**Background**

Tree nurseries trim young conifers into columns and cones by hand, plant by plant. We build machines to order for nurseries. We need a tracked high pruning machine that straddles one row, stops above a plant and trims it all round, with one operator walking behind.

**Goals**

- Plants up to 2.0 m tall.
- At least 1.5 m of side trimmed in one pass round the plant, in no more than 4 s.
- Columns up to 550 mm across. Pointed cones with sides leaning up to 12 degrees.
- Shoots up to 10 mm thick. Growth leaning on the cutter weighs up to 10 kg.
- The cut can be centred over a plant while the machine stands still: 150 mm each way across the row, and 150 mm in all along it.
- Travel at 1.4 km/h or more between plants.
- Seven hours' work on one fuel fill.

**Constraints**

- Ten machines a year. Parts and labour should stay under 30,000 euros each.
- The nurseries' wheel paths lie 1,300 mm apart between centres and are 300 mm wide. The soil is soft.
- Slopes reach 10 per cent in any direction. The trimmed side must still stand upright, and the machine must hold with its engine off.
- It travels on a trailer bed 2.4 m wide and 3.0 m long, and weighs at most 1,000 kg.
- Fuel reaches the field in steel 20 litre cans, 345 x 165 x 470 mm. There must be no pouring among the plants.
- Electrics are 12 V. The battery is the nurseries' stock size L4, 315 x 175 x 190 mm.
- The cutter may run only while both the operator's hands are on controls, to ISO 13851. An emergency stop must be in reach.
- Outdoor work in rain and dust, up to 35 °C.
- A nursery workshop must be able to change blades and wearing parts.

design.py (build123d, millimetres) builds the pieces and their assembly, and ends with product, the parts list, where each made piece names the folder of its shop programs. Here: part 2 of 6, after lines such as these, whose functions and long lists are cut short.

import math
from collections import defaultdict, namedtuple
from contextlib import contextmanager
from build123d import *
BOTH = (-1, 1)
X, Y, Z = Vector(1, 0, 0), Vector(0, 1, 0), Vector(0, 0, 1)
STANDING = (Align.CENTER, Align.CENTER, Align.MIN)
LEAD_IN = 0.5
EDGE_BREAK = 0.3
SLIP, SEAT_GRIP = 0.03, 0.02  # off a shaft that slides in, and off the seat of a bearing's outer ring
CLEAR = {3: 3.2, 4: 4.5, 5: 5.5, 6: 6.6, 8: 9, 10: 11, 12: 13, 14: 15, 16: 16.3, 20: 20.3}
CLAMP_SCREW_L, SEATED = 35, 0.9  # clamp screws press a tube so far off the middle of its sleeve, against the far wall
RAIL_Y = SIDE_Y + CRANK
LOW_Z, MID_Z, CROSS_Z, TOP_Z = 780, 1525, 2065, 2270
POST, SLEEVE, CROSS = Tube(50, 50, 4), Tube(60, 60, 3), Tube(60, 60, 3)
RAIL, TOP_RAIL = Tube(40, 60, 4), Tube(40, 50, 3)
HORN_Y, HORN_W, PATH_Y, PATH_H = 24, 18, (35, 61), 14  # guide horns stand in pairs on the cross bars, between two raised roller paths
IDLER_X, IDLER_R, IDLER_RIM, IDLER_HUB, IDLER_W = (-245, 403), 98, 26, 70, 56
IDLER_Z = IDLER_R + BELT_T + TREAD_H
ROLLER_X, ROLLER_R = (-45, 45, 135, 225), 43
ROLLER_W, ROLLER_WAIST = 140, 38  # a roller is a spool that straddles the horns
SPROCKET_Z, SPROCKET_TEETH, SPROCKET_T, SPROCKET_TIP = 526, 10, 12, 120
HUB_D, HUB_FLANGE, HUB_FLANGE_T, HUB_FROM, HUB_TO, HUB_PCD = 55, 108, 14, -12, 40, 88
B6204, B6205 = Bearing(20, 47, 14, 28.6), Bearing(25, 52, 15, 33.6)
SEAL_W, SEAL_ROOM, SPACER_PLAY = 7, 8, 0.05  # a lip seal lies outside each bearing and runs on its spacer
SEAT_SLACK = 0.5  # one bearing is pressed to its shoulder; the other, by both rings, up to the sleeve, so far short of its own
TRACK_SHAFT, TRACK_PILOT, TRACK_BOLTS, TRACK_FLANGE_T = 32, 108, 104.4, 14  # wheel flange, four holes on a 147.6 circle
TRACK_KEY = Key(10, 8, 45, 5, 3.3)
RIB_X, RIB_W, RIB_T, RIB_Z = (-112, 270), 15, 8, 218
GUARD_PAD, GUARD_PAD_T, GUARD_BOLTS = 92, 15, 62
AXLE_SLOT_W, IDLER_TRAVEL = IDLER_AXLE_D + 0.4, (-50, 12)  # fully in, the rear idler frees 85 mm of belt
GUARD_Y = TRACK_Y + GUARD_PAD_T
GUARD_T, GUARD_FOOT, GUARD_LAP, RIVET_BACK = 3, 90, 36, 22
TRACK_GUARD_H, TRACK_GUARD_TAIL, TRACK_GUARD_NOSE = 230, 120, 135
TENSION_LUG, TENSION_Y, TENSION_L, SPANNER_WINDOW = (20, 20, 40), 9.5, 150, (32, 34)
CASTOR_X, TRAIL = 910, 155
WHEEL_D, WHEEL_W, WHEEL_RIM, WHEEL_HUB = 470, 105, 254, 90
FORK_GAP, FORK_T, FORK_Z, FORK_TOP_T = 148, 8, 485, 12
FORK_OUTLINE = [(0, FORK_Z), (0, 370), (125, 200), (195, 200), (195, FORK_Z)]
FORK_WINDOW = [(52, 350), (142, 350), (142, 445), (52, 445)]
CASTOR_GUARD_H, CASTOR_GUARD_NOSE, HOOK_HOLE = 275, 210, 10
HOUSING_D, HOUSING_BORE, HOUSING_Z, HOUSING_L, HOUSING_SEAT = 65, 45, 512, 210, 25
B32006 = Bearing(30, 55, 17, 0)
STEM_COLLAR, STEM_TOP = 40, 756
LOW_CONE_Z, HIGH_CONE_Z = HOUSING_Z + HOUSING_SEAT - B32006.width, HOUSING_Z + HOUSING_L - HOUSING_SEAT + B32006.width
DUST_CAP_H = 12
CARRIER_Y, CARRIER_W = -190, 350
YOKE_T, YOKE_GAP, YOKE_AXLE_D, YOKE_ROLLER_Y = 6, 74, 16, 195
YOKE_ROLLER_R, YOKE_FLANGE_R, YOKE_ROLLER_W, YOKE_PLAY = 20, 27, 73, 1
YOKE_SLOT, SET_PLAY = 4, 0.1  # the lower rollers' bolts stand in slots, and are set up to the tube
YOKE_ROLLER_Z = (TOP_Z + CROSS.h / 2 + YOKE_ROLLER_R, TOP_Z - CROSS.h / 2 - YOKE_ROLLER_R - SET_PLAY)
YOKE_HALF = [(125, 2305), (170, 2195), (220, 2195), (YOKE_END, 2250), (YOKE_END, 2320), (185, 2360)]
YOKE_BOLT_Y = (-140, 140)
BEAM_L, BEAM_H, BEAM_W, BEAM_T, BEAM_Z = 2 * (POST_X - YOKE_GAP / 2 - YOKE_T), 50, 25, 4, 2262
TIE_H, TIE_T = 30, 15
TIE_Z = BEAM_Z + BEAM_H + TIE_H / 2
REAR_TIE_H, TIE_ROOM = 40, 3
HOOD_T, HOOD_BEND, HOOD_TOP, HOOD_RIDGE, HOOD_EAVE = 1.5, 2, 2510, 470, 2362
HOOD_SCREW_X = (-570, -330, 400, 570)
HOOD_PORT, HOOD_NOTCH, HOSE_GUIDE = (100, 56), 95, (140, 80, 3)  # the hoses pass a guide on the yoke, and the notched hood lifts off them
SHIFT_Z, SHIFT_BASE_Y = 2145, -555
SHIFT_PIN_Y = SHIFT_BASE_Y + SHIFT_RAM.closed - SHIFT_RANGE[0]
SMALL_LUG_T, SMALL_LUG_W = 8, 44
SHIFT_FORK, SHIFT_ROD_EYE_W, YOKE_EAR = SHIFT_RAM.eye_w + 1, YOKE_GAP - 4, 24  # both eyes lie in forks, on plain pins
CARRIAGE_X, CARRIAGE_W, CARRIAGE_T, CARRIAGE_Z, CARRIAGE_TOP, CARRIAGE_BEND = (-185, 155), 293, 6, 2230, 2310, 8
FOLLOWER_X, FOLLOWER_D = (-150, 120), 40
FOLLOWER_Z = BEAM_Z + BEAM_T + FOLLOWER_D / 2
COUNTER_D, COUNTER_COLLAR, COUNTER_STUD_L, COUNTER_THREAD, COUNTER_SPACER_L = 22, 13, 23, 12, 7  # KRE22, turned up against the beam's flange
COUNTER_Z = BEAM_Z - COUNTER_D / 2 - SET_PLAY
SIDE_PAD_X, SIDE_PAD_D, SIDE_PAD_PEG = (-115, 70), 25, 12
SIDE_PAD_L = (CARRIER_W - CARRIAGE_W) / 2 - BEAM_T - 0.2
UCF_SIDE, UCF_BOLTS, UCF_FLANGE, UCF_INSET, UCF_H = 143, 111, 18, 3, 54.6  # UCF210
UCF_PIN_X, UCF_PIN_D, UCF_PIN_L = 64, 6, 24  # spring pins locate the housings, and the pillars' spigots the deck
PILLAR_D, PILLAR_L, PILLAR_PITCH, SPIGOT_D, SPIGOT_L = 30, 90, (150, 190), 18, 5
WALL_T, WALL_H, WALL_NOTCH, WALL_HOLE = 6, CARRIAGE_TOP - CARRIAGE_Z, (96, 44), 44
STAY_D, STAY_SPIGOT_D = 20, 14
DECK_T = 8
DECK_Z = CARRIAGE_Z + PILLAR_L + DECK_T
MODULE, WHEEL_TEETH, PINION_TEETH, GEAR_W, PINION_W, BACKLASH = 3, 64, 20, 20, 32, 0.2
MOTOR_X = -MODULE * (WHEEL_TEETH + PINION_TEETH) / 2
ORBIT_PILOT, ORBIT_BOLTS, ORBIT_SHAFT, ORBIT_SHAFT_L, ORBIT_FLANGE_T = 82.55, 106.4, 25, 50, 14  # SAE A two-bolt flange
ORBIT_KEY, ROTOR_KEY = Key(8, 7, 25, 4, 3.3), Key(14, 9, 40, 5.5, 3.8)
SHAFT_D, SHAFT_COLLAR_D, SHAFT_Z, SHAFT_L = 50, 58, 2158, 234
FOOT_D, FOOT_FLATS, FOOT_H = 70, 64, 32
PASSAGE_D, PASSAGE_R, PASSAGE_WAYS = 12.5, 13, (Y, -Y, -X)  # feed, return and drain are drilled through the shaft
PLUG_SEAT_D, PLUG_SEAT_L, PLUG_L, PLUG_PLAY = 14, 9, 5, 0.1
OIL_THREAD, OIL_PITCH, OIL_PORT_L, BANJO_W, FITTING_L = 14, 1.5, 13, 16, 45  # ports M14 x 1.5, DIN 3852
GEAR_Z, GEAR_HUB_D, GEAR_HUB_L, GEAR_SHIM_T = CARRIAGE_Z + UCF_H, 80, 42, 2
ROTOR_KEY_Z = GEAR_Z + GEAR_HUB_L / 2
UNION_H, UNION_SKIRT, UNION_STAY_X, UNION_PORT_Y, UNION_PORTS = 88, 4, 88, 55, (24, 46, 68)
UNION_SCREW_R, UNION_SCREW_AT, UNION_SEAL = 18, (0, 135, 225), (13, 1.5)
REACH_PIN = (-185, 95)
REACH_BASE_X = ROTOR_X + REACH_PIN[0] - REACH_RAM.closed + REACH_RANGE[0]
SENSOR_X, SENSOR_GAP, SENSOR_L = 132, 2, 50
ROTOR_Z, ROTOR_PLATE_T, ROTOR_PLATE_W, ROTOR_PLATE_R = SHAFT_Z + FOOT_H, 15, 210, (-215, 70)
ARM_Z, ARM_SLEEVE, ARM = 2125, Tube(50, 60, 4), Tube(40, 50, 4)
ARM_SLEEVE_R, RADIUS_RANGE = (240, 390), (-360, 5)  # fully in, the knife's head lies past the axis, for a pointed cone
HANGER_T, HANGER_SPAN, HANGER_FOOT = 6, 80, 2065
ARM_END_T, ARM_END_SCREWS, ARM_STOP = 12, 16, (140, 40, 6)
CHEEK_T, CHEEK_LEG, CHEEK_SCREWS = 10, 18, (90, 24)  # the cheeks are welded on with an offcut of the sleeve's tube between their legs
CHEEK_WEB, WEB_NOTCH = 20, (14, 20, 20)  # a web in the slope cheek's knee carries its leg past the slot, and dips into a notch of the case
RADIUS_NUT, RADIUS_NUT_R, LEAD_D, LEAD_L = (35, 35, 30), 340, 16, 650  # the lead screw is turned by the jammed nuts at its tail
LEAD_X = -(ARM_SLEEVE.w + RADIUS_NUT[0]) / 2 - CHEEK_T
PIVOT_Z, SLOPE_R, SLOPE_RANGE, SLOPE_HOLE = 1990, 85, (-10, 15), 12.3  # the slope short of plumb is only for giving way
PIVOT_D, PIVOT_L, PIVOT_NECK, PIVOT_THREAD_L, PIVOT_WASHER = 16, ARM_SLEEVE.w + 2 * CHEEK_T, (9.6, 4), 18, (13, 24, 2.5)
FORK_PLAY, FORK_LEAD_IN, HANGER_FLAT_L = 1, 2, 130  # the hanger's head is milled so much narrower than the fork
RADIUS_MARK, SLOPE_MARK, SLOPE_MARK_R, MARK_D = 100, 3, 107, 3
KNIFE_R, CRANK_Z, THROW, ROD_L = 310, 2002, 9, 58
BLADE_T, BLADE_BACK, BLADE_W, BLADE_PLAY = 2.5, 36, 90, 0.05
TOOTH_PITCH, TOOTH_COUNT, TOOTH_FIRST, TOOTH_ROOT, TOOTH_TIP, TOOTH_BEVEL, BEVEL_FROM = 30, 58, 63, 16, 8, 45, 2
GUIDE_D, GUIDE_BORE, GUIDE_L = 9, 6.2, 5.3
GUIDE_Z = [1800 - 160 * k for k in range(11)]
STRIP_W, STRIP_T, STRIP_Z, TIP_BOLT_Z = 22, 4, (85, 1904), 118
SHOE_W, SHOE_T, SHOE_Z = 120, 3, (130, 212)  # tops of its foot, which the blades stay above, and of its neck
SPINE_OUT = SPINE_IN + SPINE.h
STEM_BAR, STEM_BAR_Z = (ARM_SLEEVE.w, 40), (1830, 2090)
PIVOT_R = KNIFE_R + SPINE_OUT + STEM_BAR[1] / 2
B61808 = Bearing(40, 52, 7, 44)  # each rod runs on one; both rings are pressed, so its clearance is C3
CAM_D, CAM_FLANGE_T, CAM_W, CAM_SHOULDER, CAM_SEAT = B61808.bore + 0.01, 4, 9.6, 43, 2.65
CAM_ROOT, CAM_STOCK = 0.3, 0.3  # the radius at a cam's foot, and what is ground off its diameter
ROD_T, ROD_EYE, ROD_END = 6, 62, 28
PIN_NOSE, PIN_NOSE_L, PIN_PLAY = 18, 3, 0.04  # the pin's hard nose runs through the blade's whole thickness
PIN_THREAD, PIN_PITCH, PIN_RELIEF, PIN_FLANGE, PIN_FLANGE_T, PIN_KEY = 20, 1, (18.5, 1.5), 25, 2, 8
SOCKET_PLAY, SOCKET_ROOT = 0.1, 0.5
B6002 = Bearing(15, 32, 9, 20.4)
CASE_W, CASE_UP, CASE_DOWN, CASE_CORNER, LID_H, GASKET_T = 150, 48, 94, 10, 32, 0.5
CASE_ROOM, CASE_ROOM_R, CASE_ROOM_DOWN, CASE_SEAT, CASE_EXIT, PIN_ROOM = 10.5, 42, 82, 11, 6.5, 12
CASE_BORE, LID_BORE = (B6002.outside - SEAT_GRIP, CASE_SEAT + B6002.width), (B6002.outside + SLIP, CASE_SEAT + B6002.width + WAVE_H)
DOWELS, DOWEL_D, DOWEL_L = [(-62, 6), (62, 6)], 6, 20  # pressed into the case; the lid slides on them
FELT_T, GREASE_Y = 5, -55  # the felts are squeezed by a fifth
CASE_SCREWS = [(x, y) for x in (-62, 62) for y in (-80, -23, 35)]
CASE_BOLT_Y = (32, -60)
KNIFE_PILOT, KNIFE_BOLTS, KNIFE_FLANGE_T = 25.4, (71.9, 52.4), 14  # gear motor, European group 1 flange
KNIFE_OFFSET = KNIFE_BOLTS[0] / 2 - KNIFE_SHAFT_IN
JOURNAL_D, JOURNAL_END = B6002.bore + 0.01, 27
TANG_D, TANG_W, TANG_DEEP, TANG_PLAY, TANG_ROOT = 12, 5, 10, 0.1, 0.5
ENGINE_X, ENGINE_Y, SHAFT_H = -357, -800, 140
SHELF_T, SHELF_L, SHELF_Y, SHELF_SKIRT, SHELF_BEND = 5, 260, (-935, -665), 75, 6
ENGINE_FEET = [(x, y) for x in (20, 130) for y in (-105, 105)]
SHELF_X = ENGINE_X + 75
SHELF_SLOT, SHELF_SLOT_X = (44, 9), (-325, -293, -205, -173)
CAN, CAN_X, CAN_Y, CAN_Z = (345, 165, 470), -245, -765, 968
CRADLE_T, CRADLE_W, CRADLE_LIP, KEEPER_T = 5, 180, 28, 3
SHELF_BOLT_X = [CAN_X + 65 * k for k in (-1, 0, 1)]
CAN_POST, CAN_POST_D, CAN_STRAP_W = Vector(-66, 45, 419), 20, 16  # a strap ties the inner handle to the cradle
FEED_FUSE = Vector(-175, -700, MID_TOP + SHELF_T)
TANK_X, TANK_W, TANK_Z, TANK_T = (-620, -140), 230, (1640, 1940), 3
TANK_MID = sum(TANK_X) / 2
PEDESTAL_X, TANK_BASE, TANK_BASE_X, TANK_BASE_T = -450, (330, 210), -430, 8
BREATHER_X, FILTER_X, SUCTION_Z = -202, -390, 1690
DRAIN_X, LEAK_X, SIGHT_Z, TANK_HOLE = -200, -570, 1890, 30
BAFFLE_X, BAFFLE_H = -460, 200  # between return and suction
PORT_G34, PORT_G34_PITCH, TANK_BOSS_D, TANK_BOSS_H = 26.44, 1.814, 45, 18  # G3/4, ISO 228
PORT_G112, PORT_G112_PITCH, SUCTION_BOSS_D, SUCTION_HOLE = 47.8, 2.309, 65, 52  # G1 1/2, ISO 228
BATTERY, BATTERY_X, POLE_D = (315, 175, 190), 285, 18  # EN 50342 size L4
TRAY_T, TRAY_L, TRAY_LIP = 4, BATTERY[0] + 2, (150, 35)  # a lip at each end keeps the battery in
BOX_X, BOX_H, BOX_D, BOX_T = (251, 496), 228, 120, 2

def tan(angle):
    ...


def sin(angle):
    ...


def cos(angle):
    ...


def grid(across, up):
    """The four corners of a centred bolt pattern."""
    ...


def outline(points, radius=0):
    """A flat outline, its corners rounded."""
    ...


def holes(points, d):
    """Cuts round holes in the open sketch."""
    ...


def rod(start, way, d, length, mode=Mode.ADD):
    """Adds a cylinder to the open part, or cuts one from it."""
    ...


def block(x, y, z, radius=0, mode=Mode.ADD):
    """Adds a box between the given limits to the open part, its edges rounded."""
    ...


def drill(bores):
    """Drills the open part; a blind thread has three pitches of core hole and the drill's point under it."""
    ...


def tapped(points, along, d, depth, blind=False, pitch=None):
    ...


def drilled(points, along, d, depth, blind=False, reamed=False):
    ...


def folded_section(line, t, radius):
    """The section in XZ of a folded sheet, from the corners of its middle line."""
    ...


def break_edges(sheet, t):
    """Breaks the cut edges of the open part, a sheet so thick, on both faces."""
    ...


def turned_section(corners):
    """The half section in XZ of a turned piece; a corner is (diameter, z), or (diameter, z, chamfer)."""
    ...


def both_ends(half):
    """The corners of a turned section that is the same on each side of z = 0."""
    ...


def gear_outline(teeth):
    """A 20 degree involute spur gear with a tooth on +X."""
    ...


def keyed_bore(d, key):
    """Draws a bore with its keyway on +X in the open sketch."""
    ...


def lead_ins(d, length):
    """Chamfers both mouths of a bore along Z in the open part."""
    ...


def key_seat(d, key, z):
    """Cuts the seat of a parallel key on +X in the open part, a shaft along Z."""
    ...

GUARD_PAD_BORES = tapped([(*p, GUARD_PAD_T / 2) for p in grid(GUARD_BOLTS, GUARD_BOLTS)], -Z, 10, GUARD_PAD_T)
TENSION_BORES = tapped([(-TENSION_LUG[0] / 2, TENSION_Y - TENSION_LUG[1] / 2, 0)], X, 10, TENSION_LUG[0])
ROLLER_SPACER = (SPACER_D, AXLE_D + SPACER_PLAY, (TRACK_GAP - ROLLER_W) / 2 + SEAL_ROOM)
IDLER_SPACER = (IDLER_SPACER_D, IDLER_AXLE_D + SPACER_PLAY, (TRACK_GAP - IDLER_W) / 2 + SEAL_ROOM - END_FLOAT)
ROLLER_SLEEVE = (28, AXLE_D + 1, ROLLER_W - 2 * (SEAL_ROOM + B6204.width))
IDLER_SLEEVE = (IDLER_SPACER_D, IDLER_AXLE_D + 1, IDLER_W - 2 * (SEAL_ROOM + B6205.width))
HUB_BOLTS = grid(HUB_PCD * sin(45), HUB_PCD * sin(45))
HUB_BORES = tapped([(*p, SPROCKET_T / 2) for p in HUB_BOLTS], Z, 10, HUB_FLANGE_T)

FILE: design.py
def make_track_rib():
    with BuildPart() as rib:
        Box(RIB_W, RIB_T, RIB_X[1] - RIB_X[0])
    return rib.part


def make_guard_block():
    with BuildPart() as pad:
        with BuildSketch():
            RectangleRounded(GUARD_PAD, GUARD_PAD, 8)
            with Locations((IDLER_TRAVEL[1] - GUARD_PAD / 2, 0)):
                SlotCenterToCenter(GUARD_PAD, AXLE_SLOT_W, mode=Mode.SUBTRACT)
        extrude(amount=GUARD_PAD_T / 2, both=True)
        drill(GUARD_PAD_BORES)
    return pad.part


def make_tension_lug():
    with BuildPart() as lug:
        Box(*TENSION_LUG)
        drill(TENSION_BORES)
    return lug.part


def seal_spacer(outside, bore, length):
    with BuildPart() as spacer:
        revolve(turned_section([(bore, 0, 0.3), (outside, 0, 0.7), (outside, length, 0.7), (bore, length, 0.3)]), Axis.Z)
    return spacer.part


def make_roller_spacer():
    return seal_spacer(*ROLLER_SPACER)


def make_idler_spacer():
    return seal_spacer(*IDLER_SPACER)


def bearing_sleeve(outside, bore, length):
    with BuildPart() as sleeve:
        revolve(turned_section(both_ends([(bore, length / 2), (outside, length / 2, 0.3)])), Axis.Z)
    return sleeve.part


def make_roller_sleeve():
    return bearing_sleeve(*ROLLER_SLEEVE)


def make_idler_sleeve():
    return bearing_sleeve(*IDLER_SLEEVE)


def track_wheel(outside, width, bearing, bore):
    """A wheel from one half of its outside, with a seat for a bearing and its seal in each face."""
    seat, floor = bearing.outside - SEAT_GRIP, (width - SEAT_SLACK) / 2 - SEAL_ROOM - bearing.width
    half = [*outside, (seat, width / 2, LEAD_IN), (seat, floor), (bearing.outside - 6, floor), (bearing.outside - 6, floor - 1), (bore, floor - 1)]
    with BuildPart() as wheel:
        revolve(turned_section(both_ends(half)), Axis.Z)
    return wheel.part


def make_track_roller():
    return track_wheel([(ROLLER_WAIST, PATH_Y[0]), (2 * ROLLER_R, PATH_Y[0]), (2 * ROLLER_R, ROLLER_W / 2, 2)], ROLLER_W, B6204, ROLLER_SLEEVE[0] + 1)


def make_idler():
    return track_wheel([(2 * IDLER_R, IDLER_RIM / 2, 2), (IDLER_HUB, IDLER_RIM / 2), (IDLER_HUB, IDLER_W / 2, 1)], IDLER_W, B6205, IDLER_SLEEVE[0] + 1)


def make_sprocket():
    with BuildPart() as sprocket:
        with BuildSketch():
            Circle(IDLER_R)
            tooth = outline([(IDLER_R - 10, -16), (SPROCKET_TIP, -6), (SPROCKET_TIP, 6), (IDLER_R - 10, 16)], 4)
            with PolarLocations(0, SPROCKET_TEETH):
                add(tooth)
            holes([(0, 0)], HUB_D + 0.3)
            holes(HUB_BOLTS, CLEAR[10])
        extrude(amount=SPROCKET_T / 2, both=True)
    return sprocket.part


def make_sprocket_hub():
    low, high = SPROCKET_T / 2, SPROCKET_T / 2 + HUB_FLANGE_T
    with BuildPart() as hub:
        revolve(turned_section([(TRACK_SHAFT, HUB_FROM, 0.5), (HUB_D, HUB_FROM, 1), (HUB_D, low), (HUB_FLANGE, low, 0.5), (HUB_FLANGE, high, 0.5),
                                (HUB_D, high), (HUB_D, HUB_TO, 1), (TRACK_SHAFT, HUB_TO, 0.5)]), Axis.Z)
        block((0, TRACK_SHAFT / 2 + TRACK_KEY.in_hub), (-TRACK_KEY.w / 2, TRACK_KEY.w / 2), (HUB_FROM, HUB_TO), mode=Mode.SUBTRACT)
        drill(HUB_BORES)
    return hub.part


def guard_lap(nose, half):
    """Middle line of the facet that runs to a guard's point, and of the lap that lies behind the other half's facet."""
    step = GUARD_T * sin(45)
    return [(nose, half), (nose + half - step, step), (nose + half - step - GUARD_LAP * sin(45), step - GUARD_LAP * sin(45))]


def rivet_spots(nose, half, height):
    """Where the three rivets of a guard's point lie on the outer face."""
    along, out = RIVET_BACK * sin(45), GUARD_T / 2 * sin(45)
    return [Vector(nose + half - along + out, k * (height / 2 - 25), -along - out) for k in (-1, 0, 1)]


RIVET_WAY = Vector(1, 0, -1).normalized()
TRACK_HALF, CASTOR_HALF = GUARD_Y + GUARD_T / 2, FORK_GAP / 2 + FORK_T + GUARD_T / 2
TRACK_GUARD_LAPPED = [(-TRACK_GUARD_TAIL, TRACK_HALF), *guard_lap(TRACK_GUARD_NOSE, TRACK_HALF)]
TRACK_GUARD_PLAIN = [(-TRACK_GUARD_TAIL, -TRACK_HALF), (TRACK_GUARD_NOSE, -TRACK_HALF), (TRACK_GUARD_NOSE + TRACK_HALF, 0)]
CASTOR_GUARD = [(-CASTOR_GUARD_NOSE - CASTOR_HALF, 0), (-CASTOR_GUARD_NOSE, CASTOR_HALF), *guard_lap(CASTOR_GUARD_NOSE, CASTOR_HALF)]
TRACK_GUARD_Z, CASTOR_GUARD_Z = GUARD_FOOT + TRACK_GUARD_H / 2, GUARD_FOOT + CASTOR_GUARD_H / 2


def track_guard(line, brushed):
    with BuildPart() as guard:
        extrude(folded_section(line, GUARD_T, GUARD_T), amount=TRACK_GUARD_H / 2, both=True)
        if brushed:
            break_edges(guard, GUARD_T)
        with Locations((0, IDLER_Z - TRACK_GUARD_Z, line[0][1])), GridLocations(GUARD_BOLTS, GUARD_BOLTS, 2, 2):
            Cylinder(CLEAR[10] / 2, GUARD_T, mode=Mode.SUBTRACT)
        for spot in rivet_spots(TRACK_GUARD_NOSE, TRACK_HALF, TRACK_GUARD_H):
            rod(spot + RIVET_WAY, -RIVET_WAY, 5.2, 3 * GUARD_T, Mode.SUBTRACT)
    return guard.part


def make_lapped_track_guard(brushed=True):
    return track_guard(TRACK_GUARD_LAPPED, brushed)


def make_plain_track_guard(brushed=True):
    return track_guard(TRACK_GUARD_PLAIN, brushed)


# ---------------------------------------------------------------- Castor
def make_castor_guard(brushed=True):
    with BuildPart() as guard:
        extrude(folded_section(CASTOR_GUARD, GUARD_T, GUARD_T), amount=CASTOR_GUARD_H / 2, both=True)
        if brushed:
            break_edges(guard, GUARD_T)
        rod((0, WHEEL_D / 2 - CASTOR_GUARD_Z, 0), Z, CLEAR[12], 2 * CASTOR_HALF, Mode.SUBTRACT)
        rod((0, CASTOR_GUARD_H / 2 - 2 * HOOK_HOLE, 0), Z, HOOK_HOLE, 2 * CASTOR_HALF, Mode.SUBTRACT)
        for spot in rivet_spots(CASTOR_GUARD_NOSE, CASTOR_HALF, CASTOR_GUARD_H):
            for turn in (0, 180):
                rod((spot + RIVET_WAY).rotate(Axis.Y, turn), -RIVET_WAY.rotate(Axis.Y, turn), 5.2, 3 * GUARD_T, Mode.SUBTRACT)
    return guard.part


def make_fork_cheek():
    with BuildPart() as cheek:
        with BuildSketch() as flat:
            add(outline(FORK_OUTLINE))
            fillet(flat.vertices().sort_by(Axis.Y)[:3], 25)
            add(outline(FORK_WINDOW, 14), mode=Mode.SUBTRACT)
            holes([(TRAIL, WHEEL_D / 2)], CLEAR[12])
        extrude(amount=FORK_T / 2, both=True)
    return cheek.part


def make_fork_crown():
    half, back = FORK_GAP / 2 + FORK_T + 6, FORK_OUTLINE[-1][0]
    with BuildPart() as crown:
        with BuildSketch():
            add(outline([(-42, -35), (-5, -half), (back + 5, -half), (back + 5, half), (-5, half), (-42, 35)], 10))
            with Locations((115, 0)):
                RectangleRounded(90, 90, 20, mode=Mode.SUBTRACT)
            holes([(0, 0)], B32006.bore + 0.2)
        extrude(amount=FORK_TOP_T / 2, both=True)
    return crown.part


def make_castor_stem():
    d, collar, neck, top = B32006.bore - SLIP, LOW_CONE_Z - FORK_Z, HIGH_CONE_Z - FORK_Z - 2, STEM_TOP - FORK_Z
    with BuildPart() as stem:
        revolve(turned_section([(0, 0), (d, 0, 1), (d, FORK_TOP_T), (STEM_COLLAR, FORK_TOP_T), (STEM_COLLAR, collar, 0.5), (d, collar),
                                (d, neck, 1), (20, neck), (20, top, 1.5), (0, top)]), Axis.Z)  # M20 at the top
    return stem.part


NIPPLE_Z = (40, HOUSING_L - 40)  # a grease nipple by each bearing
NIPPLE_BORES = tapped([(HOUSING_D / 2, 0, z) for z in NIPPLE_Z], -X, 6, (HOUSING_D - HOUSING_BORE) / 2 + 1)


def make_castor_housing():
    seat, top = B32006.outside - SEAT_GRIP, HOUSING_L
    with BuildPart() as housing:
        revolve(turned_section([(seat, 0, 0.5), (HOUSING_D, 0), (HOUSING_D, top), (seat, top, 0.5), (seat, top - HOUSING_SEAT),
                                (HOUSING_BORE, top - HOUSING_SEAT), (HOUSING_BORE, HOUSING_SEAT), (seat, HOUSING_SEAT)]), Axis.Z)
        drill(NIPPLE_BORES)
    return housing.part


def make_dust_cap():
    with BuildPart() as cap:
        revolve(turned_section([(20.5, 0), (STEM_COLLAR, 0, 0.5), (STEM_COLLAR, DUST_CAP_H - 3), (HOUSING_D - 1, DUST_CAP_H - 3),
                                (HOUSING_D - 1, DUST_CAP_H, 1), (20.5, DUST_CAP_H)]), Axis.Z)
    return cap.part


# ---------------------------------------------------------------- Carrier
BEAM_BORES = tapped([(x, 0, 0) for x in HOOD_SCREW_X], Z, 6, BEAM_T)
TIE_BORES = tapped([(0, TIE_T / 2, y) for y in YOKE_BOLT_Y], -Y, 10, TIE_T)
REAR_TIE_BORES = tapped([(y, TIE_Z, TIE_T / 2) for y in YOKE_BOLT_Y], -Z, 10, TIE_T)
HOOD_ROOF = [(-BEAM_L / 2, HOOD_EAVE), (-HOOD_RIDGE, HOOD_TOP), (HOOD_RIDGE, HOOD_TOP), (BEAM_L / 2, HOOD_EAVE)]


def make_carrier_beam():
    with BuildPart() as beam:
        Box(BEAM_L, BEAM_H, BEAM_W, align=STANDING)
        with Locations((0, 0, BEAM_T)):
            Box(BEAM_L, BEAM_H - 2 * BEAM_T, BEAM_W, align=STANDING, mode=Mode.SUBTRACT)
        drill(BEAM_BORES)
    return beam.part


def make_carrier_tie():
    with BuildPart() as tie:
        Box(TIE_H, TIE_T, CARRIER_W - 10)
        drill(TIE_BORES)
    return tie.part


def make_rear_tie(brushed=True):
    """The carriage runs in under its arch, with the deck pillars standing."""
    foot, crown = BEAM_Z + BEAM_H, CARRIAGE_Z + PILLAR_L + SPIGOT_L + TIE_ROOM
    with BuildPart() as tie:
        with BuildSketch(), Locations((0, foot)):
            Rectangle(CARRIER_W - 10, REAR_TIE_H, align=(Align.CENTER, Align.MIN))
            RectangleRounded(PILLAR_PITCH[1] + PILLAR_D + 2 * TIE_ROOM, 2 * (crown - foot), 8, mode=Mode.SUBTRACT)
        extrude(amount=TIE_T / 2, both=True)
        if brushed:
            break_edges(tie, TIE_T)
        drill(REAR_TIE_BORES)
    return tie.part


def yoke_plate(ear, brushed):
    """The front yoke's far leg runs on into an ear for the side shift's rod."""
    pin_y = SHIFT_PIN_Y - CARRIER_Y
    far_leg = [YOKE_HALF[0], *[(pin_y + k * YOKE_EAR, SHIFT_Z - YOKE_EAR) for k in BOTH], *YOKE_HALF[2:]] if ear else YOKE_HALF
    with BuildPart() as yoke:
        with BuildSketch():
            add(outline([*far_leg, *[(-y, z) for y, z in YOKE_HALF[::-1]]], 15))
            holes([(k * YOKE_ROLLER_Y, YOKE_ROLLER_Z[0]) for k in BOTH], CLEAR[8])
            with Locations(*[(k * YOKE_ROLLER_Y, YOKE_ROLLER_Z[1]) for k in BOTH]):
                SlotCenterToCenter(YOKE_SLOT, CLEAR[8], rotation=90, mode=Mode.SUBTRACT)
            holes([(y, TIE_Z) for y in YOKE_BOLT_Y], CLEAR[10])
            if ear:
                holes([(pin_y, SHIFT_Z)], CLEAR[16])
        extrude(amount=YOKE_T / 2, both=True)
        if brushed:
            break_edges(yoke, YOKE_T)
    return yoke.part


def make_yoke_plate(brushed=True):
    return yoke_plate(ear=False, brushed=brushed)


def make_front_yoke_plate(brushed=True):
    return yoke_plate(ear=True, brushed=brushed)


def make_hose_guide():
    with BuildPart() as guide:
        with BuildSketch() as flat:
            Rectangle(*HOSE_GUIDE[:2])
            fillet(flat.vertices().group_by(Axis.Y)[-1], 35)
            SlotOverall(*HOOD_PORT, mode=Mode.SUBTRACT)
        extrude(amount=HOSE_GUIDE[2] / 2, both=True)
    return guide.part


def make_yoke_roller():
    half = [(2 * YOKE_ROLLER_R, CROSS.w / 2 + YOKE_PLAY), (2 * YOKE_FLANGE_R, CROSS.w / 2 + YOKE_PLAY), (2 * YOKE_FLANGE_R, YOKE_ROLLER_W / 2, 1),
            (YOKE_AXLE_D + 0.2, YOKE_ROLLER_W / 2, 0.5)]
    with BuildPart() as roller:
        revolve(turned_section(both_ends(half)), Axis.Z)
    return roller.part


def ram_lug(length):
    """A lug for a 16 mm cylinder pin, which lies at the origin; its foot is toward -Y."""
    with BuildPart() as lug:
        with BuildSketch():
            Circle(SMALL_LUG_W / 2)
            Rectangle(SMALL_LUG_W, length, align=(Align.CENTER, Align.MAX))
            holes([(0, 0)], CLEAR[16])
        extrude(amount=SMALL_LUG_T / 2, both=True)
    return lug.part


def make_shift_base_lug():
    return ram_lug(SHIFT_Z - CROSS_Z - CROSS.h / 2)


def make_reach_lug():
    return ram_lug(REACH_BASE_X + BEAM_L / 2 - TIE_T)


# ---------------------------------------------------------------- Carriage and rotor
CARRIAGE_LINE = [(k * (CARRIAGE_W - CARRIAGE_T) / 2, z) for k,
                 z in ((-1, CARRIAGE_TOP - CARRIAGE_Z), (-1, -CARRIAGE_T / 2), (1, -CARRIAGE_T / 2), (1, CARRIAGE_TOP - CARRIAGE_Z))]
UCF_PINS = [(k * UCF_PIN_X, 0) for k in BOTH]
CARRIAGE_BORES = [*drilled([(y, x, 0) for x, y in grid(*PILLAR_PITCH)], -Z, SPIGOT_D, CARRIAGE_T, reamed=True),
                  *drilled([(y, x, 0) for x, y in UCF_PINS], -Z, UCF_PIN_D, CARRIAGE_T),
                  *[bore for k in BOTH for d, spots, z in ((COUNTER_COLLAR, FOLLOWER_X, COUNTER_Z), (SIDE_PAD_PEG, SIDE_PAD_X, FOLLOWER_Z))
                    for bore in drilled([(k * CARRIAGE_W / 2, x, z - CARRIAGE_Z) for x in spots], -k * X, d, CARRIAGE_T, reamed=True)]]
DECK_BORES = [*drilled([(*p, DECK_T / 2) for p in grid(*PILLAR_PITCH)], -Z, SPIGOT_D, DECK_T, reamed=True),
              *drilled([(UNION_STAY_X, 0, DECK_T / 2)], -Z, STAY_SPIGOT_D, DECK_T, reamed=True),
              *drilled([(*p, DECK_T / 2) for p in UCF_PINS], -Z, UCF_PIN_D, DECK_T)]
PILLAR_BORES = tapped([(0, 0, PILLAR_L / 2 + SPIGOT_L)], -Z, 12, 26, blind=True)
STAY_BORES = tapped([(0, 0, -SPIGOT_L)], Z, 8, 20, blind=True)
UNION_SCREWS = [Vector(cos(angle), sin(angle)) * UNION_SCREW_R for angle in UNION_SCREW_AT]
SHAFT_BORES = [*tapped([p + Z * SHAFT_L for p in UNION_SCREWS], -Z, 6, 14, blind=True), *[bore for way in PASSAGE_WAYS for bore in (
    *drilled([way * PASSAGE_R], Z, PLUG_SEAT_D, PLUG_SEAT_L, blind=True),
    *drilled([way * PASSAGE_R + Z * SHAFT_L], -Z, PASSAGE_D, SHAFT_L / 2), *drilled([way * PASSAGE_R], Z, PASSAGE_D, SHAFT_L / 2),
    *tapped([way * FOOT_FLATS / 2 + Z * FOOT_H / 2], -way, OIL_THREAD, OIL_PORT_L, blind=True, pitch=OIL_PITCH))]]
FLAG_BORES = tapped([(SENSOR_X, 0, ROTOR_PLATE_T / 2)], -Z, 8, ROTOR_PLATE_T)  # a bolt's head is the park switch's flag
ARM_END_BORES = tapped([(k * ARM_END_SCREWS / 2, 0, ARM_END_T / 2) for k in BOTH], -Z, 6, ARM_END_T)
CLAMP_CHEEK_BORES = tapped([(sum(ARM_SLEEVE_R) / 2 + r, ARM_Z + z, CHEEK_T / 2) for r, z in grid(*CHEEK_SCREWS)], -Z, 10, CHEEK_T)
SLOPE_MARKS = drilled([(PIVOT_R - SLOPE_MARK_R * sin(angle), PIVOT_Z + SLOPE_MARK_R * cos(angle), CHEEK_T / 2)
                       for angle in range(0, SLOPE_RANGE[1] + 1, SLOPE_MARK)], -Z, MARK_D, CHEEK_T)
PIVOT_BORES = drilled([(PIVOT_R, PIVOT_Z, CHEEK_T / 2)], -Z, PIVOT_D, CHEEK_T, reamed=True)
SHAFT_FOOT_L = CARRIAGE_Z + UCF_INSET - SHAFT_Z
CIRCLIP_Z, CIRCLIP_GROOVE, CIRCLIP_SLOT = DECK_Z + UCF_H - SHAFT_Z, 47, 2.15  # DIN 471, 50 x 2


def make_carriage(bores=CARRIAGE_BORES, brushed=True):
    """Its Y runs along the carrier."""
    with BuildPart() as carriage:
        extrude(Pos(0, CARRIAGE_X[0], 0) * folded_section(CARRIAGE_LINE, CARRIAGE_T, CARRIAGE_BEND), amount=CARRIAGE_X[1] - CARRIAGE_X[0], dir=Y)
        if brushed:
            break_edges(carriage, CARRIAGE_T)
        Hole(SHAFT_D / 2 + 8)
        with GridLocations(UCF_BOLTS, UCF_BOLTS, 2, 2):
            Hole(CLEAR[14] / 2)
        with Locations((0, SENSOR_X)):
            Hole(12.3 / 2)
        for x in FOLLOWER_X:
            rod((-CARRIAGE_W / 2, x, FOLLOWER_Z - CARRIAGE_Z), X, 18.3, CARRIAGE_W, Mode.SUBTRACT)
        drill(bores)
    return carriage.part


def make_side_pad():
    peg, top = SIDE_PAD_PEG + 0.08, SIDE_PAD_L + CARRIAGE_T
    with BuildPart() as pad:
        revolve(turned_section([(0, 0), (SIDE_PAD_D, 0), (SIDE_PAD_D, SIDE_PAD_L), (peg, SIDE_PAD_L), (peg, top, LEAD_IN), (0, top)]), Axis.Z)
    return pad.part


def make_deck_pillar(bores=PILLAR_BORES):
    spigot, end = SPIGOT_D - SLIP, PILLAR_L / 2 + SPIGOT_L
    half = [(PILLAR_D, PILLAR_L / 2, LEAD_IN), (spigot, PILLAR_L / 2), (spigot, end, LEAD_IN), (0, end)]
    with BuildPart() as pillar:
        revolve(turned_section(both_ends(half)), Axis.Z)
        drill(bores)
    return pillar.part


def make_union_stay(bores=STAY_BORES):
    spigot = STAY_SPIGOT_D - SLIP
    with BuildPart() as stay:
        revolve(turned_section([(0, -SPIGOT_L), (spigot, -SPIGOT_L, LEAD_IN), (spigot, 0), (STAY_D, 0, LEAD_IN), (STAY_D, PILLAR_L, 2), (0, PILLAR_L)]),
                Axis.Z)
        drill(bores)
    return stay.part


def make_cross_wall():
    """The gears mesh through its notch, and its clipped corners clear the carriage's bends."""
    with BuildPart() as wall:
        with BuildSketch() as flat:
            Rectangle(CARRIAGE_W - 2 * CARRIAGE_T - 1, WALL_H, align=(Align.CENTER, Align.MIN))
            chamfer(flat.vertices().group_by(Axis.Y)[0], CARRIAGE_BEND + 4)
            with Locations((0, WALL_H)):
                RectangleRounded(WALL_NOTCH[0], 2 * WALL_NOTCH[1], 12, mode=Mode.SUBTRACT)
        extrude(amount=WALL_T / 2, both=True)
    return wall.part


def make_side_wall():
    """A grease gun reaches the lower bearing through it, and water drains under it."""
    with BuildPart() as wall:
        with BuildSketch():
            Rectangle(PILLAR_PITCH[0] + PILLAR_D - 1, WALL_H, align=(Align.CENTER, Align.MIN))
            holes([(0, WALL_H / 2)], WALL_HOLE)
            holes([(0, 0)], 2 * WALL_T)
        extrude(amount=WALL_T / 2, both=True)
    return wall.part


def make_motor_deck(brushed=True):
    with BuildPart() as deck:
        with BuildSketch():
            add(outline([(REACH_PIN[0] - 18, -75), (-105, -115), (105, -115), (105, 115), (REACH_PIN[0] - 18, 115)], 12))
            holes([(0, 0)], GEAR_HUB_D + 4)
            holes(grid(UCF_BOLTS, UCF_BOLTS), CLEAR[14])
            holes([(MOTOR_X, 0)], ORBIT_PILOT + 0.25)
            holes([(MOTOR_X, k * ORBIT_BOLTS / 2) for k in BOTH], CLEAR[12])
            holes([REACH_PIN], CLEAR[16])
        extrude(amount=DECK_T / 2, both=True)
        if brushed:
            break_edges(deck, DECK_T)
        drill(DECK_BORES)
    return deck.part

def make_rotor_shaft(turned_only=False):
    d = SHAFT_D - SLIP
    with BuildPart() as shaft:
        revolve(turned_section([(0, 0), (FOOT_D, 0, 1), (FOOT_D, FOOT_H, 0.5), (SHAFT_COLLAR_D, FOOT_H), (SHAFT_COLLAR_D, SHAFT_FOOT_L, 0.5),
                                (d, SHAFT_FOOT_L), (d, CIRCLIP_Z), (CIRCLIP_GROOVE, CIRCLIP_Z), (CIRCLIP_GROOVE, CIRCLIP_Z + CIRCLIP_SLOT),
                                (d, CIRCLIP_Z + CIRCLIP_SLOT), (d, SHAFT_L, 1), (0, SHAFT_L)]), Axis.Z)
        if not turned_only:
            with PolarLocations(FOOT_FLATS / 2, 4):
                Box(FOOT_D, FOOT_D, FOOT_H, align=(Align.MIN, Align.CENTER, Align.MIN), mode=Mode.SUBTRACT)
            key_seat(SHAFT_D, ROTOR_KEY, ROTOR_KEY_Z - SHAFT_Z)
            drill(SHAFT_BORES)
    return shaft.part


def make_passage_plug():
    d = PLUG_SEAT_D - PLUG_PLAY
    with BuildPart() as plug:
        revolve(turned_section([(0, 0), (d, 0), (d, PLUG_L, 1), (0, PLUG_L)]), Axis.Z)
    return plug.part


def make_orbit_gear():
    with BuildPart() as gear:
        extrude(gear_outline(WHEEL_TEETH), amount=GEAR_W)
        rod((0, 0, 0), Z, GEAR_HUB_D, GEAR_HUB_L)
        with BuildSketch():
            keyed_bore(SHAFT_D, ROTOR_KEY)
        extrude(amount=GEAR_HUB_L, mode=Mode.SUBTRACT)
        lead_ins(SHAFT_D, GEAR_HUB_L)
    return gear.part


def make_orbit_pinion():
    with BuildPart() as pinion:
        extrude(gear_outline(PINION_TEETH), amount=PINION_W)
        with BuildSketch():
            keyed_bore(ORBIT_SHAFT, ORBIT_KEY)
        extrude(amount=PINION_W, mode=Mode.SUBTRACT)
        lead_ins(ORBIT_SHAFT, PINION_W)
    return pinion.part


def make_rotor_plate():
    with BuildPart() as plate:
        with BuildSketch() as flat:
            with Locations((0, -sum(ROTOR_PLATE_R) / 2)):
                Rectangle(ROTOR_PLATE_W, ROTOR_PLATE_R[1] - ROTOR_PLATE_R[0])
            Rectangle(SENSOR_X + 14, 28, align=(Align.MIN, Align.CENTER))
            fillet(flat.vertices(), 8)
            holes([(0, 0)], SHAFT_COLLAR_D + 0.3)
        extrude(amount=ROTOR_PLATE_T / 2, both=True)
        drill(FLAG_BORES)
    return plate.part


def make_arm_hanger():
    half = ROTOR_PLATE_W / 2 - 8
    with BuildPart() as hanger:
        with BuildSketch() as flat:
            add(outline([(-half, ROTOR_Z), (-half, ARM_Z - 15), (-55, HANGER_FOOT), (55, HANGER_FOOT), (half, ARM_Z - 15), (half, ROTOR_Z)]))
            fillet(flat.vertices().sort_by(Axis.Y)[:4], 30)
            with Locations((-SEATED, ARM_Z + SEATED)):
                RectangleRounded(ARM.w + 0.3, ARM.h + 0.3, 2 * ARM.wall, mode=Mode.SUBTRACT)
            holes([(LEAD_X, ARM_Z)], LEAD_D + 1)
            holes([(0, SHAFT_Z + FOOT_H / 2)], 16)  # a long key reaches the rear banjo bolt
            holes([(k * 76, ARM_Z + 22) for k in BOTH], 24)
        extrude(amount=HANGER_T / 2, both=True)
    return hanger.part


def make_arm_end():
    with BuildPart() as end:
        with BuildSketch():
            RectangleRounded(ARM.w - 2 * ARM.wall - 0.3, ARM.h - 2 * ARM.wall - 0.3, ARM.wall)
        extrude(amount=ARM_END_T / 2, both=True)
        drill(ARM_END_BORES)
    return end.part


def make_arm_stop():
    with BuildPart() as stop:
        with BuildSketch():
            SlotOverall(*ARM_STOP[:2])
            holes([(k * ARM_END_SCREWS / 2 - SEATED, SEATED) for k in BOTH], CLEAR[6])
            holes([(LEAD_X, 0)], LEAD_D + 1)
        extrude(amount=ARM_STOP[2] / 2, both=True)
    return stop.part


RADIUS_NUT_BORES = tapped([(0, 0, RADIUS_NUT[2] / 2)], -Z, LEAD_D, RADIUS_NUT[2])


def make_radius_nut():
    with BuildPart() as nut:
        Box(*RADIUS_NUT)
        drill(RADIUS_NUT_BORES)
    return nut.part


def cheek(bores, slotted=False):
    """X runs outward from the rotor's axis; the leg passes down behind the cutter case, and leans as the case does when the knife gives way."""
    back, top, knee = ARM_SLEEVE_R[0] + 8, ARM_Z + ARM_SLEEVE.h / 2 - 2, CRANK_Z + CASE_UP + 4 - PIVOT_Z
    lean = Location((PIVOT_R, PIVOT_Z), SLOPE_RANGE[0])
    web = CHEEK_WEB if slotted else 0
    leg = [(-CHEEK_LEG - 25, knee), (-CHEEK_LEG, knee - web), (-CHEEK_LEG, -CHEEK_LEG), (CHEEK_LEG, -CHEEK_LEG), (CHEEK_LEG, SLOPE_R + CHEEK_LEG)]
    with BuildPart() as plate:
        with BuildSketch():
            add(outline([(back, top), (back, ARM_Z - ARM_SLEEVE.h / 2), *[(lean * Pos(*p)).position for p in leg],
                         (PIVOT_R + CHEEK_LEG, ARM_Z - ARM_STOP[1] / 2), (PIVOT_R + CHEEK_LEG, top)], 6))
            with Locations(lean):
                Rectangle(3 * CHEEK_LEG, 2 * CHEEK_LEG, align=(Align.CENTER, Align.MAX), mode=Mode.SUBTRACT)
                Circle(CHEEK_LEG)
            if slotted:
                with BuildLine(mode=Mode.PRIVATE) as slot:
                    CenterArc((PIVOT_R, PIVOT_Z), SLOPE_R, 90 + SLOPE_RANGE[0], SLOPE_RANGE[1] - SLOPE_RANGE[0])
                SlotArc(slot.edge(), SLOPE_HOLE, mode=Mode.SUBTRACT)
        extrude(amount=CHEEK_T / 2, both=True)
        drill(bores + PIVOT_BORES)
    return plate.part


def make_slope_cheek():
    return cheek(SLOPE_MARKS, slotted=True)


def make_clamp_cheek():
    return cheek(CLAMP_CHEEK_BORES)


# ---------------------------------------------------------------- Knife
STEM_BAR_MID = sum(STEM_BAR_Z) / 2
STEM_BAR_BORES = [*drilled([(-STEM_BAR[0] / 2, 0, PIVOT_Z - STEM_BAR_MID)], X, PIVOT_D, STEM_BAR[0], reamed=True),
                  *tapped([(-STEM_BAR[0] / 2, 0, PIVOT_Z + SLOPE_R - STEM_BAR_MID)], X, 12, 24, blind=True),
                  *drilled([(0, STEM_BAR[1] / 2, CRANK_Z + y - STEM_BAR_MID) for y in CASE_BOLT_Y], -Y, CLEAR[8], STEM_BAR[1])]
PIN_Z = CRANK_Z - ROD_L
ROD_BORES = tapped([(0, -ROD_L, ROD_T / 2)], -Z, PIN_THREAD, ROD_T, pitch=PIN_PITCH)
TEETH = [(side, -TOOTH_FIRST - TOOTH_PITCH * (k + (1 - side) / 4)) for side in BOTH for k in range(TOOTH_COUNT)]  # the two edges are half a pitch apart
BLADE_END = min(y for _, y in TEETH) - TOOTH_ROOT / 2 - 2


def make_knife_hanger():
    with BuildPart() as hanger:
        Box(*STEM_BAR, STEM_BAR_Z[1] - STEM_BAR_Z[0])
        with Locations((STEM_BAR[0] / 2, 0, STEM_BAR_Z[1] - STEM_BAR_MID)):
            Box(FORK_PLAY, STEM_BAR[1], HANGER_FLAT_L, align=(Align.MAX, Align.CENTER, Align.MAX), mode=Mode.SUBTRACT)
        chamfer(hanger.edges().filter_by(Axis.Y).group_by(Axis.Z)[-1], FORK_LEAD_IN)
        drill(STEM_BAR_BORES)
    return hanger.part


def make_blade_strip(brushed=True):
    with BuildPart() as strip:
        with BuildSketch():
            with Locations((0, sum(STRIP_Z) / 2)):
                RectangleRounded(STRIP_W, STRIP_Z[1] - STRIP_Z[0], 5)
            holes([(0, z) for z in (*GUIDE_Z, TIP_BOLT_Z)], CLEAR[6])
        extrude(amount=STRIP_T / 2, both=True)
        if brushed:
            break_edges(strip, STRIP_T)
    return strip.part


def make_knife_shoe():
    """Wider than the blades and below them, it touches a track guard before a tooth does."""
    half = [(SHOE_W / 2, STRIP_Z[0]), (SHOE_W / 2, SHOE_Z[0]), (STRIP_W / 2, SHOE_Z[0]), (STRIP_W / 2, SHOE_Z[1])]
    with BuildPart() as shoe:
        with BuildSketch():
            add(outline([*half, *[(-x, z) for x, z in half[::-1]]], 8))
            holes([(0, z) for z in (GUIDE_Z[-1], TIP_BOLT_Z)], CLEAR[6])
        extrude(amount=SHOE_T / 2, both=True)
    return shoe.part


def cutting_edge(flank, start=BEVEL_FROM):
    """Where the bevel of a tooth begins, and where it has run out past the tip."""
    root, tip = Vector(BLADE_BACK / 2, flank * TOOTH_ROOT / 2), Vector(BLADE_W / 2, flank * TOOTH_TIP / 2)
    return [end + (tip - root).normalized() * start for end in (root, tip)]


def make_blade(ground=True):
    """The drive pin's hole lies at the origin, the sliding face on z = 0."""
    with BuildPart() as tooth:
        extrude(outline([(BLADE_BACK / 2, -TOOTH_ROOT / 2), (BLADE_W / 2, -TOOTH_TIP / 2), (BLADE_W / 2, TOOTH_TIP / 2), (BLADE_BACK / 2, TOOTH_ROOT / 2)]),
                amount=BLADE_T)
        for flank in BOTH if ground else ():
            start, end = cutting_edge(flank)
            wedge = Plane(start, x_dir=Z, z_dir=end - start) * outline([(0, 0), (BLADE_T, flank * BLADE_T / tan(TOOTH_BEVEL)), (BLADE_T, -flank)])
            extrude(wedge, amount=(end - start).length, dir=end - start, mode=Mode.SUBTRACT)
    with BuildPart() as blade:
        with BuildSketch():
            add(outline([(-BLADE_BACK / 2, BLADE_END), (BLADE_BACK / 2, BLADE_END), (BLADE_BACK / 2, 6), (8, 16), (-8, 16), (-BLADE_BACK / 2, 6)]))
            holes([(0, 0)], PIN_NOSE if ground else PIN_NOSE - CAM_STOCK)
            with Locations(*[(0, z - PIN_Z) for z in GUIDE_Z]):
                SlotCenterToCenter(2 * THROW + 2, GUIDE_D + 0.3, rotation=90, mode=Mode.SUBTRACT)
        extrude(amount=BLADE_T, dir=Z)
        with Locations(*[Location((0, y), 90 - 90 * side) for side, y in TEETH]):
            add(tooth.part)
    return blade.part


def make_blade_guide():
    with BuildPart() as guide:
        Cylinder(GUIDE_D / 2, GUIDE_L)
        Hole(GUIDE_BORE / 2)
    return guide.part


def make_eccentric(cams=True):
    disc, d, out = CAM_SHOULDER + 2 * THROW + 1, JOURNAL_D, CASE_SEAT + B6002.width
    with BuildPart() as eccentric:
        revolve(turned_section([(0, -JOURNAL_END), (d, -JOURNAL_END, 0.5), (d, -CASE_SEAT), (19, -CASE_SEAT), (19, CASE_SEAT), (d, CASE_SEAT),
                                (d, out, 0.5), (0, out)]), Axis.Z)
        Cylinder(disc / 2, CAM_FLANGE_T if cams else 2 * CAM_W)
        if cams:
            for side in BOTH:
                rod((0, side * THROW, 0), side * Z, CAM_D, CAM_W)
                rod((0, side * THROW, 0), side * Z, CAM_SHOULDER, CAM_SEAT)
            with BuildSketch(Plane.YZ):
                with Locations((0, -JOURNAL_END)):
                    RectangleRounded(TANG_W + TANG_PLAY, 2 * TANG_DEEP, TANG_ROOT)
            extrude(amount=JOURNAL_D, both=True, mode=Mode.SUBTRACT)
    return eccentric.part


def make_connecting_rod():
    with BuildPart() as link:
        with BuildSketch() as flat:
            Circle(ROD_EYE / 2)
            Rectangle(ROD_END, ROD_L, align=(Align.CENTER, Align.MAX))
            fillet([v for v in flat.vertices() if -ROD_EYE / 2 < v.Y < -1], 15)
            with Locations((0, -ROD_L)):
                Circle(ROD_END / 2)
            holes([(0, 0)], B61808.outside - SEAT_GRIP)
        extrude(amount=ROD_T / 2, both=True)
        chamfer(link.faces().sort_by(Axis.Z)[-1].inner_wires()[0].edges(), LEAD_IN)
        drill(ROD_BORES)
    return link.part


def make_blade_pin(socket=True):
    """Its flange seats on z = 0."""
    nose, (neck, neck_l), tip = PIN_NOSE - PIN_PLAY, PIN_RELIEF, ROD_T + PIN_NOSE_L
    with BuildPart() as pin:
        revolve(turned_section([(0, -PIN_FLANGE_T), (PIN_FLANGE, -PIN_FLANGE_T), (PIN_FLANGE, 0), (neck, 0), (neck, neck_l), (PIN_THREAD, neck_l),
                                (PIN_THREAD, ROD_T, 0.4), (nose, ROD_T), (nose, tip, 0.3), (0, tip)]), Axis.Z)
        if socket:
            with BuildSketch() as key:
                RegularPolygon((PIN_KEY + SOCKET_PLAY) / 2, 6, major_radius=False)
                fillet(key.vertices(), SOCKET_ROOT)
            extrude(amount=tip, both=True, mode=Mode.SUBTRACT)
    return pin.part


def case_outline():
    with BuildSketch() as flat:
        with Locations((0, (CASE_UP - CASE_DOWN) / 2)):
            RectangleRounded(CASE_W, CASE_UP + CASE_DOWN, CASE_CORNER)
    return flat.sketch


def case_room():
    """What the rods sweep."""
    with BuildSketch() as flat:
        Circle(CASE_ROOM_R)
        RectangleRounded(BLADE_BACK + 8, CASE_ROOM_DOWN, 8, align=(Align.CENTER, Align.MAX))
    return flat.sketch


def pin_room():
    """What a pin's flange sweeps; its floor keeps a slack pin in the blade."""
    with BuildSketch() as flat:
        with Locations((0, -ROD_L)):
            SlotCenterToCenter(2 * THROW, ROD_END, rotation=90)
    return flat.sketch


def web_notch():
    """Where the slope cheek's web enters the case's back when the knife gives way; it is open at the top."""
    with BuildSketch() as flat:
        with Locations((-(ARM_SLEEVE.w + CHEEK_T) / 2, CASE_UP)):
            SlotOverall(2 * WEB_NOTCH[1], WEB_NOTCH[0], rotation=90)
    return flat.sketch


def case_half(height, seat):
    """Adds what case and lid share to the open part; z is measured from the plane between the blades."""
    extrude(Pos(0, 0, GASKET_T / 2) * case_outline(), amount=height - GASKET_T / 2)
    chamfer(edges().filter_by(Plane.XY), EDGE_BREAK)
    extrude(case_room(), amount=CASE_ROOM, mode=Mode.SUBTRACT)
    extrude(pin_room(), amount=PIN_ROOM, mode=Mode.SUBTRACT)
    block((-BLADE_BACK / 2 - 1, BLADE_BACK / 2 + 1), (-CASE_DOWN, 0), (0, CASE_EXIT), mode=Mode.SUBTRACT)
    rod((0, 0, 0), Z, *seat, Mode.SUBTRACT)
    rod((0, 0, 0), Z, KNIFE_PILOT, height, Mode.SUBTRACT)
    with Locations((0, 0, CASE_ROOM)):
        Cone(seat[0] / 2 + LEAD_IN, seat[0] / 2 - LEAD_IN, 2 * LEAD_IN, align=STANDING, mode=Mode.SUBTRACT)


CASE_BORES = tapped([(*p, GASKET_T / 2) for p in CASE_SCREWS], Z, 6, 16, blind=True)
CASE_BACK_BORES = tapped([(0, y, SPINE_OUT) for y in CASE_BOLT_Y], -Z, 8, 17, blind=True)
CASE_DOWELS = drilled([(*p, GASKET_T / 2) for p in DOWELS], Z, DOWEL_D - SEAT_GRIP, SPINE_OUT, reamed=True)
LID_DOWELS = drilled([(*p, GASKET_T / 2) for p in DOWELS], Z, DOWEL_D + SLIP, LID_H, reamed=True)
KNIFE_HOLES = [(x + KNIFE_OFFSET, y) for x, y in grid(*KNIFE_BOLTS)]
LID_BORES = drilled([(*p, GASKET_T / 2) for p in CASE_SCREWS], Z, CLEAR[6], LID_H)
LID_BACK_BORES = tapped([(-x, y, LID_H) for x, y in KNIFE_HOLES], -Z, 6, 14, blind=True)
GREASE_BORES = tapped([(0, GREASE_Y, LID_H)], -Z, 6, LID_H - CASE_ROOM)


def make_cutter_case():
    with BuildPart() as case:
        case_half(SPINE_OUT, CASE_BORE)
        extrude(Pos(0, 0, SPINE_OUT) * web_notch(), amount=-WEB_NOTCH[2], mode=Mode.SUBTRACT)
        drill(CASE_BORES + CASE_DOWELS + CASE_BACK_BORES)
    return case.part


def make_cutter_lid():
    with BuildPart() as lid:
        case_half(LID_H, LID_BORE)
        drill(LID_BORES + LID_DOWELS + LID_BACK_BORES + GREASE_BORES)
    return lid.part


def make_case_gasket():
    with BuildPart() as gasket:
        with BuildSketch():
            add(case_outline())
            add(case_room(), mode=Mode.SUBTRACT)
            Rectangle(BLADE_BACK + 2, CASE_DOWN, align=(Align.CENTER, Align.MAX), mode=Mode.SUBTRACT)
            holes(CASE_SCREWS + DOWELS, CLEAR[6])
        extrude(amount=GASKET_T / 2, both=True)
    return gasket.part


def make_felt_wiper():
    with BuildPart() as felt:
        with BuildSketch():
            RectangleRounded(BLADE_BACK + 1.5, CASE_DOWN - CASE_ROOM_DOWN - 2, 1)
        extrude(amount=FELT_T / 2, both=True)
    return felt.part


# ---------------------------------------------------------------- Shelf, cradle, tank, tray and box
# Folded pieces that lie along a rail have X across the machine, and Y against its X.
SHELF_LINE = [(SHELF_Y[0], -SHELF_SKIRT), (SHELF_Y[0], SHELF_T / 2), (SHELF_Y[1], SHELF_T / 2)]
CRADLE_TOP, CRADLE_FOOT = MID_Z - RAIL.h / 2 - CRADLE_T / 2, CAN_Z - KEEPER_T - CRADLE_T / 2
CRADLE_BACK, CRADLE_FRONT = (CAN_Y + k * (CAN[1] / 2 + CRADLE_T / 2 + 1) for k in (1, -1))
CRADLE_LINE = [(-RAIL_Y - RAIL.w / 2, CRADLE_TOP), (CRADLE_BACK, CRADLE_TOP), (CRADLE_BACK, CRADLE_FOOT), (CRADLE_FRONT, CRADLE_FOOT),
               (CRADLE_FRONT, CRADLE_FOOT + CRADLE_LIP)]
KEEPER_LINE = [(k * (CAN[0] / 2 + KEEPER_T / 2 + 2), z) for k, z in ((-1, 110), (-1, -KEEPER_T / 2), (1, -KEEPER_T / 2), (1, 110))]
TANK_L, TANK_H = TANK_X[1] - TANK_X[0], TANK_Z[1] - TANK_Z[0]
TANK_LINE = [(k * (TANK_L - TANK_T) / 2, z) for k, z in ((-1, TANK_H - TANK_T), (-1, TANK_T / 2), (1, TANK_T / 2), (1, TANK_H - TANK_T))]
TRAY_W = BATTERY[1] + 2 * TRAY_T + 2
TRAY_LINE = [(k * (TRAY_W - TRAY_T) / 2, z) for k, z in ((-1, 45), (-1, -TRAY_T / 2), (1, -TRAY_T / 2), (1, 45))]
BOX_L = BOX_X[1] - BOX_X[0]
BOX_LINE = [(x, k * (BOX_H - BOX_T) / 2) for k, x in zip((-1, -1, 1, 1), (BOX_T - BOX_D / 2, (BOX_D - BOX_T) / 2, (BOX_D - BOX_T) / 2, BOX_T - BOX_D / 2))]


def make_hood_roof(brushed=True):
    eave, ridge = (Vector(x, 0, z) for x, z in HOOD_ROOF[:1:-1])
    with BuildPart() as roof:
        extrude(folded_section(HOOD_ROOF, HOOD_T, HOOD_BEND), amount=CARRIER_W / 2, both=True)
        with BuildSketch(Plane(eave, x_dir=Y, z_dir=Y.cross(ridge - eave))):
            RectangleRounded(HOOD_PORT[0], 2 * HOOD_NOTCH, 25)
        extrude(amount=HOOD_T, both=True, mode=Mode.SUBTRACT)
        if brushed:
            break_edges(roof, HOOD_T)
    return roof.part


def make_hood_side(brushed=True):
    with BuildPart() as side:
        with BuildSketch():
            add(outline([*HOOD_ROOF, (BEAM_L / 2, BEAM_Z + 2), (-BEAM_L / 2, BEAM_Z + 2)], 2))
            holes([(x, BEAM_Z + BEAM_H / 2) for x in HOOD_SCREW_X], 7.5)
        extrude(amount=HOOD_T / 2, both=True)
        if brushed:
            break_edges(side, HOOD_T)
    return side.part


def make_engine_shelf():
    with BuildPart() as shelf:
        extrude(folded_section(SHELF_LINE, SHELF_T, SHELF_BEND), amount=SHELF_L / 2, both=True)
        with Locations(*[(ENGINE_Y + y, SHELF_X - ENGINE_X - x) for x, y in ENGINE_FEET]):
            Hole(CLEAR[8] / 2)
        with Locations(*[(-RAIL_Y, SHELF_X - x) for x in SHELF_BOLT_X]):
            Hole(CLEAR[8] / 2)
        with Locations((FEED_FUSE.Y, SHELF_X - FEED_FUSE.X)):
            Hole(CLEAR[6] / 2)
        with BuildSketch(Plane((SHELF_Y[0], SHELF_X, -SHELF_SKIRT / 2 - 2), x_dir=Z, z_dir=X)):
            with Locations(*[(0, x) for x in SHELF_SLOT_X]):
                SlotOverall(*SHELF_SLOT)
        extrude(amount=SHELF_T, both=True, mode=Mode.SUBTRACT)
    return shelf.part


def make_can_cradle(brushed=True):
    with BuildPart() as cradle:
        extrude(folded_section(CRADLE_LINE, CRADLE_T, CRADLE_T), amount=CRADLE_W / 2, both=True)
        with Locations(*[(-RAIL_Y, CAN_X - x, CRADLE_TOP) for x in SHELF_BOLT_X]):
            Cylinder(CLEAR[8] / 2, CRADLE_T, mode=Mode.SUBTRACT)
        with BuildSketch(Plane((CRADLE_BACK, -CAN_POST.X, CAN_Z + CAN_POST.Z), x_dir=Z, z_dir=X)):
            with GridLocations(1, CAN_POST_D + 6, 1, 2):
                SlotCenterToCenter(CAN_STRAP_W + 2, 6)
        extrude(amount=CRADLE_T, both=True, mode=Mode.SUBTRACT)
        if brushed:
            break_edges(cradle, CRADLE_T)
    return cradle.part


def make_can_keeper(brushed=True):
    with BuildPart() as keeper:
        extrude(folded_section(KEEPER_LINE, KEEPER_T, KEEPER_T), amount=CAN[1] / 2 - 20, both=True)
        if brushed:
            break_edges(keeper, KEEPER_T)
    return keeper.part


def make_tank_shell(brushed=True):
    with BuildPart() as shell:
        extrude(folded_section(TANK_LINE, TANK_T, TANK_T), amount=TANK_W / 2 - TANK_T, both=True)
        if brushed:
            break_edges(shell, TANK_T)
        for z, d in ((SUCTION_Z, SUCTION_HOLE), (SIGHT_Z, TANK_HOLE)):
            rod((-TANK_L / 2, 0, z - TANK_Z[0]), X, d, TANK_T, Mode.SUBTRACT)
        rod((DRAIN_X - TANK_MID, 0, 0), Z, TANK_HOLE, TANK_T, Mode.SUBTRACT)
    return shell.part


def make_tank_side(brushed=True):
    with BuildPart() as side:
        with BuildSketch():
            RectangleRounded(TANK_L - TANK_T, TANK_H - TANK_T, 4)
        extrude(amount=TANK_T / 2, both=True)
        if brushed:
            break_edges(side, TANK_T)
    return side.part


def make_tank_top(brushed=True):
    with BuildPart() as top:
        with BuildSketch():
            Rectangle(TANK_L - TANK_T, TANK_W - 2 * TANK_T)
            holes([(x - TANK_MID, 0) for x in (BREATHER_X, FILTER_X, LEAK_X)], TANK_HOLE)
        extrude(amount=TANK_T / 2, both=True)
        if brushed:
            break_edges(top, TANK_T)
    return top.part


def make_tank_base(brushed=True):
    with BuildPart() as base:
        with BuildSketch():
            RectangleRounded(*TANK_BASE, 25)
        extrude(amount=TANK_BASE_T / 2, both=True)
        if brushed:
            break_edges(base, TANK_BASE_T)
    return base.part


def make_tank_baffle():
    """The oil goes over it; its clipped corners let the tank drain."""
    with BuildPart() as baffle:
        with BuildSketch() as flat:
            Rectangle(TANK_W - 2 * TANK_T, BAFFLE_H, align=(Align.CENTER, Align.MIN))
            chamfer(flat.vertices().group_by(Axis.Y)[0], 25)
        extrude(amount=TANK_T / 2, both=True)
    return baffle.part


def threaded_boss(port_d, outside):
    with BuildPart() as boss:
        revolve(turned_section([(port_d, 0), (outside, 0), (outside, TANK_BOSS_H, 1), (port_d, TANK_BOSS_H)]), Axis.Z)
    return boss.part


def make_tank_boss():
    return threaded_boss(PORT_G34, TANK_BOSS_D)
